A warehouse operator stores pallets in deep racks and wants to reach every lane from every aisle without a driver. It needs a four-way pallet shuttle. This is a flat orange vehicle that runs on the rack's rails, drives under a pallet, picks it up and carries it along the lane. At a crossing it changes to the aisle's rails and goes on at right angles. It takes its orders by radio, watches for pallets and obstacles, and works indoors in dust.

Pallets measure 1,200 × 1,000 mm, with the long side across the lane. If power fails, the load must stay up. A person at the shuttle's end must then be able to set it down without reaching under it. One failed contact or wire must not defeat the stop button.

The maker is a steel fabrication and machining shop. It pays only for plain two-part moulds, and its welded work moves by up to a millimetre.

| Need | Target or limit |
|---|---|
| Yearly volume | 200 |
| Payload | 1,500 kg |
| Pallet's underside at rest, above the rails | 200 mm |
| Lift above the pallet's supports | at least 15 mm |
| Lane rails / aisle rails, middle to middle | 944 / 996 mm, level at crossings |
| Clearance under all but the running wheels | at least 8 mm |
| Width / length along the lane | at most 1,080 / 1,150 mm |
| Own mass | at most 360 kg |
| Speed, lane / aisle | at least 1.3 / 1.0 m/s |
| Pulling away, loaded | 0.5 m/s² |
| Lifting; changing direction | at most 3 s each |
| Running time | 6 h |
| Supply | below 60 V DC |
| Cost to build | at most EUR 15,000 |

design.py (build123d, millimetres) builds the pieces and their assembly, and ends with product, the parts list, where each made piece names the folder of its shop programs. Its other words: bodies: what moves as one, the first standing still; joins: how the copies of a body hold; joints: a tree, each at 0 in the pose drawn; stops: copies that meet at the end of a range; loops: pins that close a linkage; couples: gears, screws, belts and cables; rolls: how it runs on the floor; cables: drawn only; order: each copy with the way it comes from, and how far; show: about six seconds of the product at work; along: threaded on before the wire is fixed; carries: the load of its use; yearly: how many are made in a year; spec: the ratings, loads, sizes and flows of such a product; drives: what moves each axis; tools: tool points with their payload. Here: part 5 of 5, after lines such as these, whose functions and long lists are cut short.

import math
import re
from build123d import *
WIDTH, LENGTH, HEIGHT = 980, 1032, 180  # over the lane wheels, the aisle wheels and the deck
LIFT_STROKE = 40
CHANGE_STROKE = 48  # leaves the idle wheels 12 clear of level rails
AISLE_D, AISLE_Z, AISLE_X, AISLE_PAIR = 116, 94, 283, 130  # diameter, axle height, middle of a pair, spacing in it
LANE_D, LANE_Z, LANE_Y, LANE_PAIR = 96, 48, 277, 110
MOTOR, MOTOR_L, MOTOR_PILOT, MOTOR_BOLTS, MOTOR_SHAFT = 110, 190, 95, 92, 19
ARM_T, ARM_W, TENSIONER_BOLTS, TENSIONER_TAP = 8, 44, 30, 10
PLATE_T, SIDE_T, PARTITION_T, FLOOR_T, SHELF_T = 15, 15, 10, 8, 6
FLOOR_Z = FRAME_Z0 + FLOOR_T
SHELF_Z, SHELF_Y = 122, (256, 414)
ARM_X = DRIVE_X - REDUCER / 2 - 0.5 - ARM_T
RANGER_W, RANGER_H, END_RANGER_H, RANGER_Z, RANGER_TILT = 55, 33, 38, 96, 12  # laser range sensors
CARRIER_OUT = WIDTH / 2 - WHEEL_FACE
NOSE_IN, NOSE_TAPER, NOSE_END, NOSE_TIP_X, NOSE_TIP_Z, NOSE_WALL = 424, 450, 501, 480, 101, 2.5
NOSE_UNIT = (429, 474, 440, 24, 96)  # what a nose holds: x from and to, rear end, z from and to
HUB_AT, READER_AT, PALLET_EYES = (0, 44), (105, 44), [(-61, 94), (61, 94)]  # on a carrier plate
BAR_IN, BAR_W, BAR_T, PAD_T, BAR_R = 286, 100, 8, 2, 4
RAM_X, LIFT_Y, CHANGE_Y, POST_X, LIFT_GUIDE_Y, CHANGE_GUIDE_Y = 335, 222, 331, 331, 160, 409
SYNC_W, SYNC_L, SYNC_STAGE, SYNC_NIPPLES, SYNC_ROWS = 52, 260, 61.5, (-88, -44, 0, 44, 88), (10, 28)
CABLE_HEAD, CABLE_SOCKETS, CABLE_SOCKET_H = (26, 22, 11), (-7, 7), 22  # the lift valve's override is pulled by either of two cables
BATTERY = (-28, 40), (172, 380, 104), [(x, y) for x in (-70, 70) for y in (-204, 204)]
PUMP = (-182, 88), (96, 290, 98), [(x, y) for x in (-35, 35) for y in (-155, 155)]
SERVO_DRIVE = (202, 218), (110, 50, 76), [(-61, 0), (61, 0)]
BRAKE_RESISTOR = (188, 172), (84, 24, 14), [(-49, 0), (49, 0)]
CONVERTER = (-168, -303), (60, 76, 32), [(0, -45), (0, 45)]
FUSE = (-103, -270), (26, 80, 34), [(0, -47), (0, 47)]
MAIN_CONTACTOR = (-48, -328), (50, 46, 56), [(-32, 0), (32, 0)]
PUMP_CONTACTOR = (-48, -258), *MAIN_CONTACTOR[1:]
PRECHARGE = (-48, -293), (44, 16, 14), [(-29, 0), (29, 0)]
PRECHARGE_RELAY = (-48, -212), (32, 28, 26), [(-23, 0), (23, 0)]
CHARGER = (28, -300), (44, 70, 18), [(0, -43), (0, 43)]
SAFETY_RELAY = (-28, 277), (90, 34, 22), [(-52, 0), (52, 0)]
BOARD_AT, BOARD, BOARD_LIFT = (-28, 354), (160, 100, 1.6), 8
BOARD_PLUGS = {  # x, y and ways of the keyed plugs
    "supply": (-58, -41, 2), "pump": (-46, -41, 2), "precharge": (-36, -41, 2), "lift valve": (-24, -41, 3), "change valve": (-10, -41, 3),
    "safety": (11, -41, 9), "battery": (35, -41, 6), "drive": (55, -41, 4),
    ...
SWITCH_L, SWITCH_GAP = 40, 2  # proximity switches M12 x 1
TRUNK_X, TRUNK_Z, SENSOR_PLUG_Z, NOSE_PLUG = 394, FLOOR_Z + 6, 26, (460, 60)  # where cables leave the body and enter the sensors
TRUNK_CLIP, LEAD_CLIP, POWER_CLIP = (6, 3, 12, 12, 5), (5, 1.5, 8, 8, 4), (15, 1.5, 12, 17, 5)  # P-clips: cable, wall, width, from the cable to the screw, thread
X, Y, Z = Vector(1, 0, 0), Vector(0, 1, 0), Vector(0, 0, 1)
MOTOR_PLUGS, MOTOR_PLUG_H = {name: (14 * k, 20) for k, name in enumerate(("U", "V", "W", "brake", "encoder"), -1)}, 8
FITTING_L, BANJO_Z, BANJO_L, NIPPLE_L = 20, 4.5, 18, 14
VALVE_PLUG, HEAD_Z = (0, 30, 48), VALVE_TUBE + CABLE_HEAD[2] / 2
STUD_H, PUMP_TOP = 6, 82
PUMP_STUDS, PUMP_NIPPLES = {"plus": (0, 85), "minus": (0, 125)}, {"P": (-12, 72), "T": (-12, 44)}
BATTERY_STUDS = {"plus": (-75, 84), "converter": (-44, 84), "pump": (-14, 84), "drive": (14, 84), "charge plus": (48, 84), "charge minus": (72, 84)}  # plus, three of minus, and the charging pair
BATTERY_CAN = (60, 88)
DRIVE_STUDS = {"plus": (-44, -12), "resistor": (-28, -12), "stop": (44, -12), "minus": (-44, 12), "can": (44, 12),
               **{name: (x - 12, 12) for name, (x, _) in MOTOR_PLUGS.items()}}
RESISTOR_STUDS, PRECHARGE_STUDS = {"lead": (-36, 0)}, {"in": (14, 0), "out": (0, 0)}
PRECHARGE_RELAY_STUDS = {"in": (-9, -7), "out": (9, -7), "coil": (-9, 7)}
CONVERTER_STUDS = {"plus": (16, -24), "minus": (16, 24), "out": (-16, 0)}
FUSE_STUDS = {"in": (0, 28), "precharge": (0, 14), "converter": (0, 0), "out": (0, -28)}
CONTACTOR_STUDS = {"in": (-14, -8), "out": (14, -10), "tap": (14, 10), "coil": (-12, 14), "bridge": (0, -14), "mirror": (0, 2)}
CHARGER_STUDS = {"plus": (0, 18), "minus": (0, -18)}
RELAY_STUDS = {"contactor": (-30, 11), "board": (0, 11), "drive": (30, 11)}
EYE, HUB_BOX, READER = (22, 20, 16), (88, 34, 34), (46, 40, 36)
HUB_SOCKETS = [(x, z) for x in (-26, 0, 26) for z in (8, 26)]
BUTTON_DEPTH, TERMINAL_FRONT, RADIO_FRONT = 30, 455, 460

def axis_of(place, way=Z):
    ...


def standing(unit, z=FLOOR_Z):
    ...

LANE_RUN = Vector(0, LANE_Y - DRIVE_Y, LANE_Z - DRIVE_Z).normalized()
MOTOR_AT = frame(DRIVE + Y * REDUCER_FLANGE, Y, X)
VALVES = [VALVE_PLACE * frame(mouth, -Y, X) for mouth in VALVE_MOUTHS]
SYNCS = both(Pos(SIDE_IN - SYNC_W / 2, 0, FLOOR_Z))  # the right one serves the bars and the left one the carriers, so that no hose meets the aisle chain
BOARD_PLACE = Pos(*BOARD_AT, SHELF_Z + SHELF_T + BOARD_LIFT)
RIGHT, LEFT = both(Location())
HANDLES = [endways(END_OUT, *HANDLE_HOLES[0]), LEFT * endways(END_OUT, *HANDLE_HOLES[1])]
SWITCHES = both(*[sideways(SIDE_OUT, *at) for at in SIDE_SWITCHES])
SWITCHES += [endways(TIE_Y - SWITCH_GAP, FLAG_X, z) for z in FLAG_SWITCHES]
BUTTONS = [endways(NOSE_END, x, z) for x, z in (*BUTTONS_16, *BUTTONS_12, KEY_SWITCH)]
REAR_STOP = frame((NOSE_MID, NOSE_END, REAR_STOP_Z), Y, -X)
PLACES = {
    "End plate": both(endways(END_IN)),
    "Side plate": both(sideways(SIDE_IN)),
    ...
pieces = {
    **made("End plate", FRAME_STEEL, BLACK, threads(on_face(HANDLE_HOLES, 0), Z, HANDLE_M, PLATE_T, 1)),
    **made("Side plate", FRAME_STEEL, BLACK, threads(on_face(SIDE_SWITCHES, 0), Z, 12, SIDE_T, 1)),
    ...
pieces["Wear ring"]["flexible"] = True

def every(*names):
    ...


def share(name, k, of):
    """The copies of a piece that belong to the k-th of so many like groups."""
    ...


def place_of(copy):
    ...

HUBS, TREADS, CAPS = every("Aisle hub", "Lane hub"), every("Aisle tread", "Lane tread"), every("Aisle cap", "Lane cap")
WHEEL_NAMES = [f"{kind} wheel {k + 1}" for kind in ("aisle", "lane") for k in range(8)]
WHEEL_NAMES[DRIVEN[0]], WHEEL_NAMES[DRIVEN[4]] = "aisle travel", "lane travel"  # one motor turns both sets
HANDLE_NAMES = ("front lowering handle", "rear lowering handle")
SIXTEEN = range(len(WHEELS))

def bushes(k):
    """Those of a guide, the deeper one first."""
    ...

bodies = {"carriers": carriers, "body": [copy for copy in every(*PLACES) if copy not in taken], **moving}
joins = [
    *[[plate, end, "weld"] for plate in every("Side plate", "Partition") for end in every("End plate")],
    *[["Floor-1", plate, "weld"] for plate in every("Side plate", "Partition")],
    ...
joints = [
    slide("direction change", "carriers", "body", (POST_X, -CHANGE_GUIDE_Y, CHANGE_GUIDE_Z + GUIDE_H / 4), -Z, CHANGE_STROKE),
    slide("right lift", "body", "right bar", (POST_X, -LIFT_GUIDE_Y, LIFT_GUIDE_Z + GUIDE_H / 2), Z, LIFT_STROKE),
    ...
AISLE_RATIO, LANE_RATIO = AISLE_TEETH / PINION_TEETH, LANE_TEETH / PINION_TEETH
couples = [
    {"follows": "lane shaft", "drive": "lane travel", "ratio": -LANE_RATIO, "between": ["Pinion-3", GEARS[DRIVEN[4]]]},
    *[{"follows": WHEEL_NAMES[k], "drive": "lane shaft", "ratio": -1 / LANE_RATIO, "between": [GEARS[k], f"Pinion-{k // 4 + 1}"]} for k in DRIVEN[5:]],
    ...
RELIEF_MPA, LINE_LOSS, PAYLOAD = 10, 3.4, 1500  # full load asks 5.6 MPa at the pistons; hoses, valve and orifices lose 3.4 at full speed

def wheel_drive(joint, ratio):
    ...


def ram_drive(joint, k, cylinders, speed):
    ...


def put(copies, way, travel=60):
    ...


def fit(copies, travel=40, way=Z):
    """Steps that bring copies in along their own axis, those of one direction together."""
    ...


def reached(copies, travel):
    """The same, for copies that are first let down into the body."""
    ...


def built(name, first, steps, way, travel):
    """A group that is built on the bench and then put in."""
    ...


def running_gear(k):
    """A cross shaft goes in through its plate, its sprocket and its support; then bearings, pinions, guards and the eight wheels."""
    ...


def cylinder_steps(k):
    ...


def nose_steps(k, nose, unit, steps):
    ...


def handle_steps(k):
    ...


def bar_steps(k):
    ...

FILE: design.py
body_steps = [
    put(every("Partition"), Z, 130), put(every("Shelf"), Z, 70), *fit(every("Side plate")), *fit(every("End plate")),
    put(every("Aisle support", "Deck prop", "Draw lug"), Z, 130), put(every("Synchroniser", "Trunk clip"), Z, 130), put(every("Trunk clip screw"), Z, 130),
    *[step for k in (0, 1) for step in handle_steps(k)],
    put(every("Hose clamp")[6:], Z, 130), *reached(every("Clamp screw")[12:], 30), *running_gear(0),
    *fit(every("Grommet")[:2], 20), *fit(every("End ranger")), *fit(every("End ranger screw"), 25),
    *[step for k in range(8) for step in cylinder_steps(k)],
    *[step for k, guide in enumerate(every("Guide block")) for step in built(f"guide {k + 1}", [guide], [put([bush], Z) for bush in bushes(k)], Z, 110)],
    *fit(every("Barrel screw", "Guide screw", "Synchroniser screw"), 30),
    *reached(every("Throttle fitting") + every("Hose fitting")[:4], 50),
    *fit(every("Proximity switch")[:4], 45), *fit(every("Switch nut")[:4], 30),
]
drive_steps = [
    *built("motor", every("Motor stator", "Motor rotor"), [], Y, 50), put(every("Motor screw"), Y, 30),
    *built("arm", every("Chain arm"), [put(every("Tensioner"), -X), put(every("Tensioner screw"), X, 20)], -X, 60),
    *fit(every("Sprocket key")[2:], 10), *fit(every("Sprocket")[2:], 40, -Z), *fit(every("Set screw")[2:], 15),
]
button_steps = [put([f"{name} body-1", f"{cap}-1"], -Y, 35) for name, cap in (("Start button", "Start button"), ("Stop button", "Stop button"), ("Key switch", "Key switch barrel"))]
button_steps += [put([f"Mode button body-{k}", f"Mode button-{k}"], -Y, 35) for k in (1, 2)] + [put(every("Key switch nut", "Mode button nut") + every("Button nut")[:2], Y, 110)]
# Screws in metal get medium threadlocker, and so do the glands. Those of the bars' posts are tightened after a full stroke by hand.
# The lane chain is closed with the reducer slid back. With the carriers down the draw screw sets it, and then the reducer's screws are tightened.
order = [
    {"put": ["Tie-1"]}, put(["Foot-1"], -Z), *fit(every("Carrier plate"), 80, Y), put(["Foot-2"], -Z), put(["Tie-2"], Z, 110),
    put(every("Lane support"), Z), *running_gear(1),
    *fit(every("Grommet")[2:], 20), *fit(every("Lead clip"), 20), *fit(every("Lead clip screw"), 15),
    *fit(every("Side ranger", "Pallet eye", "Sensor hub", "Code reader")), *fit(every("Sensor screw"), 25),
    put(every("Carrier post"), Z), put(every("Carrier post screw"), -Z, 45),
    *built("body", every("Floor"), body_steps, Z, 130), put(every("Foot washer"), -Z, 10), put(every("Rod screw")[4:], -Z, 25),
    put(every("Chain adjuster"), Z, 130), put(every("Adjuster screw"), Z, 130),
    {"group": "drive", "steps": [{"put": every("Reducer case", "Reducer input", "Aisle output", "Lane output")}, *drive_steps]},
    {"put": ["@drive"], "path": [list(-LANE_RUN * 40), [0, 0, 180]]}, put(every("Reducer dowel"), -Z, 25), put(every("Reducer screw"), -Z, 30),
    *reached(every("Draw screw"), 86),
    {"put": every("Lane chain", "Aisle chain"), "in_place": "wound"},  # laid round the sprockets and closed by a link, its clip toward arm or hood
    put(every("Chain hood"), Z, 110), put(every("Hood screw"), Z, 12), put(every("Chain shoe"), -Z), *fit(every("Shoe screw"), 15),
    *built("valves", every("Valve block"), fit(every("Valve", "Lift valve", "Lowering valve") + every("Banjo")[4:] + every("Hose fitting")[4:], 60), Z, 130), put(every("Valve block screw"), Z),
    put(every("Switch bracket"), Z, 130), put(every("Bracket screw"), Z, 12), *fit(every("Switch nut")[5::2], 40, Y),
    *fit(every("Proximity switch")[4:], 30, -Z), *fit(every("Switch nut")[4::2], 25),
    put(every("Charging block", "Brake resistor", "Precharge resistor"), Z, 135), put(every("Pump station", "Servo drive", "Converter", "Fuse holder", "Contactor", "Precharge relay", "Safety relay", "Board standoff"), Z, 130),
    put(every("Control board"), Z), put(every("Board screw"), Z, 10), put(every("Battery"), Z, 130), put(every("Unit screw"), Z, 130),
    put(every("Chain lid", "Edge trim"), Z, 30), put(every("Power clip") + every("Hose clamp")[:6], Z, 30), put(every("Power clip screw") + every("Clamp screw")[:12], Z, 30),
    *[step for k, out in enumerate((X, -X)) for step in built(f"carrier cover {k + 1}", [f"Carrier cover-{k + 1}"], [put(share("Recess cheek", k, 2), -Z, 90)], out, 110)],
    put(every("Carrier screw"), Z, 15),
    *nose_steps(0, "Button nose-1", "Button terminal-1", button_steps), *nose_steps(1, "Radio nose-1", "Radio-1", [put(every("Radio pane"), Y, 10), put(every("Pane screw"), Y, 12), put(["Stop button body-2", "Stop button-2"], Y, 35), put(["Button nut-3"], -Y, 110)]),
    *nose_steps(2, "Rear sensor nose-1", "Rear nose sensor-1", []), *nose_steps(3, "Front sensor nose-1", "Front nose sensor-1", []), *fit(every("Nose screw"), 12),
    *[{"put": [screw], "path": [list(axis_of(place_of(screw)) * 15), [0, math.copysign(130, place_of(screw).position.Y), 0]]} for screw in every("Stay screw")],
    *fit(every("Cover standoff"), 12),
    *[step for k, out in enumerate((Y, -Y)) for step in built(f"end cover {k + 1}", [f"End cover-{k + 1}"], [put([cheek], out, 60) for cheek in share("End cheek", k, 2)], out, 90)],
    put(every("Deck seat"), Z, 20), *fit(every("Face screw", "Flange screw", "Seat screw"), 25),
    *bar_steps(0), *bar_steps(1), put(every("Rod screw")[:4], Z, 25), put(every("Bar pad"), Z, 20),
    *built("deck", every("Deck"), [put(every("Deck doubler"), -Z, 20)], Z, 30), put(every("Deck screw"), Z, 15),
]


# Hoses and cables. An end is a point and the way that leads out of it.

def end(place, x=0, y=0, z=0, way=Z):
    return (place * Pos(x, y, z)).position, axis_of(place, way)


def studs(name, unit, table, base=FLOOR_Z):
    return {f"{name} {key}": end(standing(unit, base), *at, unit[1][2] + STUD_H) for key, at in table.items()}


SWITCH_NAMES = ("right bar down", "right bar up", "left bar down", "left bar up", "carriers down", "carriers up")
THROTTLES, FITTINGS = [[end(place, z=FITTING_L) for place in places] for places in (PLACES["Throttle fitting"], PLACES["Hose fitting"] + PLACES["Lowering valve"])]
BANJOS = [end(place, BANJO_L, 0, BANJO_Z, X) for place in PLACES["Banjo"] + PLACES["Throttle banjo"]]
ENDS = {
    **{f"cylinder {k} cap": port for k, port in enumerate(BANJOS[6:] + THROTTLES, 1)},
    **{f"cylinder {k} rod": port for k, port in enumerate(BANJOS[:4] + FITTINGS[:4], 1)},
    **{f"{name} {row} {k + 1}": end(place, -SYNC_W / 2 - NIPPLE_L, y, z, -X)
       for name, place in zip(("lift", "change"), SYNCS) for row, z in zip(("outlet", "return"), SYNC_ROWS) for k, y in enumerate(SYNC_NIPPLES)},
    **dict(zip(("change valve B", "lift valve B", "change valve A", "lift valve A"), FITTINGS[4:])), "block P": BANJOS[4], "block T": BANJOS[5],
    **{f"{name} valve plug": end(place, *VALVE_PLUG, Y) for name, place in zip(("change", "lift"), VALVES)},
    **{f"{name} override": end(VALVES[1], x, CABLE_SOCKET_H, HEAD_Z, Y) for name, x in zip(("front", "rear"), CABLE_SOCKETS)},
    **{name: end(place, z=-PLATE_T, way=-Z) for name, place in zip(HANDLE_NAMES, HANDLES)},
    **{f"pump {key}": end(standing(PUMP), 4 - PUMP[1][0] / 2 - NIPPLE_L, *at, -X) for key, at in PUMP_NIPPLES.items()},
    **{f"pump {key}": end(standing(PUMP), *at, PUMP_TOP + STUD_H) for key, at in PUMP_STUDS.items()},
    **{f"battery {key}": end(standing(BATTERY), x, -BATTERY[1][1] / 2 - STUD_H, z, -Y) for key, (x, z) in BATTERY_STUDS.items()},
    "battery can": end(standing(BATTERY), BATTERY_CAN[0], BATTERY[1][1] / 2 + STUD_H, BATTERY_CAN[1], Y),
    **studs("drive", SERVO_DRIVE, DRIVE_STUDS), **studs("converter", CONVERTER, CONVERTER_STUDS), **studs("fuse", FUSE, FUSE_STUDS),
    **studs("resistor", BRAKE_RESISTOR, RESISTOR_STUDS), **studs("precharge", PRECHARGE, PRECHARGE_STUDS), **studs("precharge relay", PRECHARGE_RELAY, PRECHARGE_RELAY_STUDS),
    **studs("main contactor", MAIN_CONTACTOR, CONTACTOR_STUDS), **studs("pump contactor", PUMP_CONTACTOR, CONTACTOR_STUDS),
    **studs("charger", CHARGER, CHARGER_STUDS), **studs("relay", SAFETY_RELAY, RELAY_STUDS, SHELF_Z + SHELF_T),
    **{f"motor {key}": end(MOTOR_AT, *at, MOTOR_L + MOTOR_PLUG_H) for key, at in MOTOR_PLUGS.items()},
    **{f"board {key}": end(BOARD_PLACE, x, y, BOARD[2]) for key, (x, y, _) in BOARD_PLUGS.items()},
    **{name: end(place, z=-SWITCH_L, way=-Z) for name, place in zip(SWITCH_NAMES, SWITCHES)},
    **{f"{name} ranger": end(place, way=-Z) for name, place in zip(("front", "rear"), PLACES["End ranger"])},
    **{f"{name} slot": (Vector(s * (RAM_X - TRUNK_CLIP[2] / 2), -LANE_Y, TRUNK_Z), -s * X) for name, s in (("right", 1), ("left", -1))},
    **{f"{name} hub {k + 1}": end(place, x, HUB_BOX[1] / 2 + STUD_H, z, Y) for name, place in zip(("right", "left"), PLACES["Sensor hub"]) for k, (x, z) in enumerate(HUB_SOCKETS)},
    **{f"{name} ranger": end(place, 0, -RANGER_H / 2, SENSOR_PLUG_Z, -Y) for name, place in zip(("right", "left"), PLACES["Side ranger"])},
    **{f"eye {k + 1}": end(place, (-1) ** k * EYE[0] / 2, 0, EYE[2] / 2, (-1) ** k * X) for k, place in enumerate(PLACES["Pallet eye"])},
    "reader": end(PLACES["Code reader"][0], 0, READER[1] / 2, SENSOR_PLUG_Z, Y),
    **{name: end(place, NOSE_PLUG[0], s * NOSE_UNIT[2], NOSE_PLUG[1], -s * Y)
       for name, place, s in (("terminal", RIGHT, -1), ("radio", RIGHT, 1), ("rear nose", LEFT, -1), ("front nose", LEFT, 1))},
}
HOSE, PHASE, PLUS, MINUS = (6, "black rubber"), (7, "#e07818 plastic"), (7, "red plastic"), (7, "black plastic")
CHARGE_PLUS, CHARGE_MINUS, CHOPPER = (5, "red plastic"), (5, "black plastic"), (6, "white plastic")
SUPPLY, TRUNK, SIGNAL, NOSE_LEAD, SENSOR = (4, "red plastic"), (6, "grey plastic"), (4, "grey plastic"), (5, "black plastic"), (3, "black plastic")
BOWDEN, BOWDEN_BEND = (5, "black plastic"), 30


def point(body, at, way):
    return [body, [round(c, 2) for c in at], [round(c, 4) for c in way]]


def bend_radius(d):
    return 2 * math.ceil(1.65 * d)


def rounded(body, corners, radius):
    """Points along straight runs that are joined by bends."""
    points = [point(body, corners[0], (corners[1] - corners[0]).normalized())]
    for before, corner, after in zip(corners, corners[1:], corners[2:]):
        coming, going = (corner - before).normalized(), (after - corner).normalized()
        reach = radius * math.tan(math.radians(coming.get_angle(going)) / 2)
        if (corner - coming * reach - Vector(points[-1][1])).dot(coming) > 2.5:
            points.append(point(body, corner - coming * reach, coming))
        points.append(point(body, corner + going * reach, going))
    return points + [point(body, corners[-1], (corners[-1] - corners[-2]).normalized())]


def lead(kind, start, moves, finish, body="body", radius=None):
    """Each move runs to the coordinates that it names; bare letters run to those of the far end."""
    corners, last = [ENDS[start][0]], ENDS[finish][0]
    for move in moves.split():
        named = dict(re.findall(r"([XYZ])(-?\d*)", move))
        corners.append(Vector([float(named[letter] or far) if letter in named else here for letter, here, far in zip("XYZ", corners[-1], last)]))
    return {"d": kind[0], "finish": kind[1], "through": rounded(body, corners + [last], radius or bend_radius(kind[0]))}


def trunk(start, moves, finish):
    """Leaves through its clip under the idle shaft slot, and hangs free between the side plate and the carrier's grommet."""
    cable, (slot, inward), r = lead(TRUNK, start, moves, finish), ENDS[finish], bend_radius(TRUNK[0])
    turn, socket = -inward * TRUNK_X, -inward * CARRIER_OUT + Y * HUB_AT[0] + Z * HUB_AT[1]
    cable["through"] += [point("body", turn + inward * r + Y * slot.Y + Z * slot.Z, -inward), point("body", turn + Y * (slot.Y + r) + Z * slot.Z, Y),
                         point("carriers", turn + Y * (socket.Y - r) + Z * socket.Z, Y), point("carriers", turn - inward * r + Y * socket.Y + Z * socket.Z, -inward),
                         point("carriers", socket, -inward)]
    return cable


# Supply rails
#   51.2 V, 150 A peak, from the battery: 80 A fuse, main contactor, then the servo drive (40 A, 120 A for a second) and,
#     through the pump contactor, the pump (22 A); 10 mm2. A 0.63 A slow fuse, the pre-charge relay and the 22 ohm resistor, in a row, bridge
#     the main contactor for half a second before it closes. If the drive then reports less than 45 V, the board opens the relay and stays off.
#     Should the relay weld, the fuse parts 2.3 A within 3 s, and passes no more than 20 W for good.
#     The charging pads (30 A, 6 mm2) go to the battery's own charging pair, which its management switches and protects.
#     All stays under 60 V, so nothing needs an earth.
#   24 V, 6 A, from the converter (5 A fuse): control board, and from it the sensors and radio.
#   Switched 24 V, 3 A, from the board through a contact of the safety relay and back: the four valve coils, the pump contactor and the pre-charge relay.
# Drivers and inputs
#   Motor: servo drive, by three single cores of 10 mm2. Brake and encoder: servo drive, each by its own lead. The drive's chopper feeds the
#     brake resistor when the battery is full. Drive, battery and end rangers: CAN of the board.
#   Both contactors (0.2 A), pre-charge relay and valve coils (0.7 A each): MOSFETs of the board, with 5 V on their gates. Both ends of each bar's stroke and of
#     the carriers': six 24 V inputs; "carriers down" is wired to the NC output, since it sees the tie's lug leave.
#   Side rangers, pallet eyes, code reader, nose sensors, radio and buttons: the two sensor hubs, each on a trunk with 24 V and CAN.
#   Key switch: two cores of the right trunk, across the board to the battery's enable input. Turned off, it kills all rails.
#   Stop buttons: one at each end, each with one NC contact in either channel of the safety relay. The right hub puts the two buttons in a row,
#     the rear one by the radio's lead. Each channel has its own pair of cores, by the right trunk and across the board.
#     The channels carry unlike test pulses: a short between them, to 24 V or to ground drops the relay, and if only one opens it can't be reset.
#     Its three contacts take the torque off the drive, which sets the brake, drop the main contactor, and cut the switched 24 V. So the
#     pre-charge relay is open too and the 51.2 V rail dead, and the valves shut whatever the controller does; their seats hold the load.
#     The contactors' mirror contacts lie in a row in the reset loop: by two cores of the main contactor's lead, and a lead from there to the pump's.
#   There is no fan: drive, resistors and converter shed their heat into the floor.
# Oil
#   Pump, valve, synchroniser, four cylinders. Each stroke runs on to the pistons' stops: there the relief valve of a chamber that leads opens
#     at 110 bar, and the refill valve of one that lags feeds it, so the corners come level again. The system is filled that way, with the bleed
#     screws open. The orifice in each cap port lets its corner down at 80 mm/s at most if a hose bursts.
#   Without power, a handle under either end cover pulls the lift valve to "lower" by a cable, from outside the load's way; the body doesn't move.
#     The release screw then frees the brake, through the floor.
# Battery, power and motor leads are single cores; every other cable holds all the cores of its plug. Hoses are clamped on the partitions and
# deck props, 12 or more from all that turns. None crosses the battery, pump, motor or board, so each lifts out under the deck.
cables = [
    lead(HOSE, "lift outlet 1", "X264 Y-144 XZ", "cylinder 1 cap"),
    lead(HOSE, "lift outlet 5", "X266 X279Y156Z72 Y192 X257YZ", "cylinder 2 cap"),
    lead(HOSE, "lift return 1", "X264 Y-154 X Y", "cylinder 1 rod"),
    lead(HOSE, "lift return 5", "X264 Y128 X Y", "cylinder 2 rod"),
    lead(HOSE, "lift outlet 2", "X264 Y-116Z72 Y-256 X224 Z164 X-240 Z120 YZ96 Z", "cylinder 4 cap"),
    lead(HOSE, "lift return 2", "X256 Y-140Z80 X264Y-152 Y-248 X220 Z164 X-218 X-264Y-246 YZ82 X", "cylinder 4 rod"),
    lead(HOSE, "lift valve A", "Z164 X-169Y-130 Y-240 X224 Z88 X264 Y-138 Y-124Z104 Y Z", "lift outlet 3"),
    lead(HOSE, "lift valve B", "Z164 Y-232 X224 Z96 X264 Y-146 X272Y-134 X266Y-44 YZ", "lift return 3"),
    lead(HOSE, "lift outlet 4", "X264 Y150Z80 Y212 X270Y222 Y248 X148 Z164 X94Y264 X-250 Y222 Z120 YZ96 Z", "cylinder 3 cap"),
    lead(HOSE, "lift return 4", "X264 Y102Z96 Y212 X270Y222 Y248 X178 Z164 X106Y240 X92Y256 X-216 Z120 Y246Z Z80 X Y", "cylinder 3 rod"),
    lead(HOSE, "pump P", "X-268 Y-74 XY-86 Y", "block P"),
    lead(HOSE, "pump T", "X-268 Y-4 XY-16 Y-42 Y-54Z122 Y", "block T"),
    lead(HOSE, "change valve A", "Z144 X-256 Z Y", "change outlet 3"),
    lead(HOSE, "change valve B", "Z144 X-258 Y Z", "change return 3"),
    lead(HOSE, "change outlet 5", "X-264 Y-152Z72 Y Z", "cylinder 8 cap"),
    lead(HOSE, "change return 5", "X-264 Y-152Z80 Y-250 Y-280Z Y", "cylinder 8 rod"),
    lead(HOSE, "change outlet 4", "X-264 Z104 Y-134 Y-148Z88 Y-214 Z164 Y-380 X120 X150YZ", "cylinder 5 cap"),
    lead(HOSE, "change return 4", "X-278 X-266Y-52 X-236 Z136 Y-90 X-264Y-100 Y-140 Z Y-206 Z172 Y-372 X-148Z164 X96 X122Y Z", "cylinder 5 rod"),
    lead(HOSE, "change outlet 1", "X-264 Y152Z72 Y240 Z Y", "cylinder 7 cap"),
    lead(HOSE, "change return 1", "X-264 Y152Z80 Y226 Z172 Y Z", "cylinder 7 rod"),
    lead(HOSE, "change outlet 2", "X-262 Y78 Y90Z88 X-264Y160 Y216 X-252Z172 Y280 X-148Z164 X206 X228Y X266 X276Z", "cylinder 6 cap"),
    lead(HOSE, "change return 2", "X-264 Y88Z Y208 Z128 X-244Z140 Z172 Y272 X-148Z164 X236 Y Z", "cylinder 6 rod"),
    lead(BOWDEN, "front override", "Z140 Y-340 XY-378 Y-410 Z", "front lowering handle", radius=BOWDEN_BEND),
    lead(BOWDEN, "rear override", "Z140 X-139Y-190 Y-120 Y-80Z153 Y250 XY300Z140 Y410 Z", "rear lowering handle", radius=BOWDEN_BEND),
    *[lead(kind, f"motor {core}", "Y179 Z166 XY", f"drive {core}") for kind, core in zip((PHASE, PHASE, PHASE, SIGNAL, TRUNK), MOTOR_PLUGS)],
    lead(CHOPPER, "resistor lead", "Z156 XY", "drive resistor"),
    lead(PLUS, "battery plus", "Y", "fuse in"),
    lead(PLUS, "fuse out", "Z144 XY", "main contactor in"),
    lead(PLUS, "main contactor tap", "Z144 XY", "pump contactor in"),
    lead(SUPPLY, "fuse precharge", "Z120 XY", "precharge relay in"),
    lead(SUPPLY, "precharge relay out", "Z126 X-12Y-236 Y-276 XY", "precharge in"),
    lead(SUPPLY, "precharge out", "Z134 Y", "main contactor bridge"),
    lead(PLUS, "main contactor out", "Z172 Y-154 X92 Y-62Z167 Y X", "drive plus"),
    lead(MINUS, "battery drive", "Y-186 X30 X44Z166 X84 Y-150Z164 Y-56Z167 Y X", "drive minus"),
    lead(PLUS, "pump contactor out", "Z154 Y-156 X-148Z165 Y140 XYZ167", "pump plus"),
    lead(MINUS, "battery pump", "Y-198 X-86 X-100Z166 X-140 Y-152Z156 Y-116Z165 Y170 XYZ167", "pump minus"),
    lead(CHARGE_PLUS, "charger plus", "Z106 XY-186 Y-178Z", "battery charge plus"),
    lead(CHARGE_MINUS, "charger minus", "Z", "battery charge minus"),
    lead(SUPPLY, "fuse converter", "Z162 Y X", "converter plus"),
    lead(SIGNAL, "battery converter", "Y-186 Z172 X Y", "converter minus"),
    trunk("board right carrier", "Z172 X241 Y-322 Z X280 X308Y", "right slot"),
    trunk("board left carrier", "Z172 X-278 Y Z", "left slot"),
    lead(SIGNAL, "relay drive", "Z174 Y316 X204Z158 X Y", "drive stop"),
    lead(SIGNAL, "board safety", "Z174 XY", "relay board"),
    lead(SIGNAL, "board battery", "Z162 X34 Y282 Y274Z", "battery can"),
    lead(SIGNAL, "relay contactor", "Z174 Y316 X-152 Y-180 X Y", "main contactor coil"),
    lead(SIGNAL, "main contactor mirror", "Z133 X-20 Y X", "pump contactor mirror"),
    lead(SUPPLY, "converter out", "Z158 Y-220 X-154 Y276 YZ162 X", "board supply"),
    lead(SIGNAL, "board drive", "Z162 Y364 X252 Y330Z174 Y Z154 XZ146", "drive can"),
    lead(SIGNAL, "board pump", "Z170 X-138 Y128Z174 X-136Y120 Y-164 X Z146 X-68Y-205 XY", "pump contactor coil"),
    lead(SIGNAL, "board precharge", "Z157 Y342 X40 X60Z167 X106 Y322Z161 Y304 Y290Z174 Y-160 Y-176Z166 Y X", "precharge relay coil"),
    lead(SIGNAL, "board lift valve", "Z172 Y340 X-234 Y286 Y278Z156 Y X", "lift valve plug"),
    lead(SIGNAL, "board change valve", "Z172 Y346 X-236 Z142 Y-90 XY-98 Y", "change valve plug"),
    lead(SIGNAL, "board rear ranger", "Z162 Y424 XZ", "rear ranger"),
    lead(SIGNAL, "board front ranger", "Z162 X98 Y290 Y280Z174 Y-334 X Y-408 Z", "front ranger"),
    lead(SIGNAL, "board right bar down", "Z172 X234 Y152 Z88 X302 Y Z", "right bar down"),
    lead(SIGNAL, "board right bar up", "Z172 Y322 X206 Y184 Z100 X242 Y X310 X318Z", "right bar up"),
    lead(SIGNAL, "board left bar down", "Z164 Y332 X-286 Y Z", "left bar down"),
    lead(SIGNAL, "board left bar up", "Z172 X-272 Y Z", "left bar up"),
    lead(SIGNAL, "board carriers down", "Z172 Y352 X-258 Y196 XY188 Y-308 Z", "carriers down"),
    lead(SIGNAL, "board carriers up", "Z164 Y320 X-270 Y-62 X-226 Z Y-304 XY-314", "carriers up"),
    lead(NOSE_LEAD, "right hub 2", "Z101 Y-104 X436Y-130 Y-396 XZ", "terminal", "carriers"),
    lead(NOSE_LEAD, "right hub 6", "Z101 Y104 X436Y130 Y396 XZ", "radio", "carriers"),
    lead(NOSE_LEAD, "left hub 2", "Z101 Y104 X-436Y130 Y396 XZ", "rear nose", "carriers"),
    lead(NOSE_LEAD, "left hub 6", "Z101 Y-104 X-436Y-130 Y-396 XZ", "front nose", "carriers"),
    lead(SENSOR, "right hub 1", "Z78 XY-62 Z48 Y", "right ranger", "carriers"),
    lead(SENSOR, "left hub 1", "Z78 XY62 Z48 Y", "left ranger", "carriers"),
    lead(SENSOR, "right hub 4", "Z80 X467Y26 XY", "reader", "carriers"),
    *[lead(SENSOR, socket, "Z", f"eye {k}", "carriers") for k, socket in enumerate(("right hub 3", "right hub 5", "left hub 3", "left hub 5"), 1)],
    *[{"d": SENSOR[0], "finish": SENSOR[1], "through": [point("carriers", place.position + Y * depth, Y) for depth in (BUTTON_DEPTH, NOSE_END - TERMINAL_FRONT)]} for place in BUTTONS],
    {"d": SENSOR[0], "finish": SENSOR[1], "through": [point("carriers", REAR_STOP.position - Y * depth, -Y) for depth in (BUTTON_DEPTH, NOSE_END - RADIO_FRONT)]},
]

product = {
    "name": "Four-way pallet shuttle",
    "yearly": 200,
    "pieces": pieces,
    "bodies": bodies,
    "joins": joins,
    "joints": joints,
    "loops": [{"between": ["chain arm", "lane shaft"], "type": "slot", "at": [ARM_X + ARM_T / 2, LANE_Y, LANE_Z], "axis": list(X), "along": list(LANE_RUN)}],
    "couples": couples,
    "stops": [
        {"joint": "direction change", "at": 0, "between": ["Change rod-1", "Gland-5"]}, {"joint": "direction change", "at": CHANGE_STROKE, "between": ["Change rod-1", "Barrel-5"]},
        *[{"joint": joint, "at": at, "between": [f"Lift rod-{k}", f"{stop}-{k}"]} for joint, k in (("right lift", 1), ("left lift", 3)) for at, stop in ((0, "Barrel"), (LIFT_STROKE, "Gland"))],
    ],
    "drives": [wheel_drive("lane travel", LANE_RATIO), ram_drive("direction change", 4, 4, 20), ram_drive("right lift", 0, 2, 20), ram_drive("left lift", 2, 2, 20)],
    "tools": [{"on": pad, "at": list(place_of(pad).position + Z * PAD_T), "payload_kg": PAYLOAD / 2} for pad in every("Bar pad")],
    "rolls": {"along": list(Y), "wheels": [[WHEEL_NAMES[k], TREADS[k]] for k in SIXTEEN[8:]], "driven_by": "lane travel"},  # it also rolls along X, on its aisle wheels
    "carries": [{"on": every("Bar pad"), "newtons": round(PAYLOAD * 9.81)}],
    "cables": cables,
    "order": order,
    "show": [
        {"move": {"lane travel": -540}, "seconds": 1.3},
        {"move": {"right lift": LIFT_STROKE, "left lift": LIFT_STROKE}, "seconds": 0.9},
        {"move": {"lane travel": 0}, "seconds": 1.3},
        {"move": {"direction change": AISLE_Z - AISLE_D / 2}, "seconds": 1},
        {"move": {"direction change": 0}, "seconds": 0.8},
        {"move": {"right lift": 0, "left lift": 0}, "seconds": 0.9},
    ],
    # The watts are those of both motors; the hours hold for the mean of a shift, 270 W
    "spec": {"size": [WIDTH, LENGTH, HEIGHT], "grams": 320000, "volts": 51.2, "watts": 2300, "run_hours": 6},
}
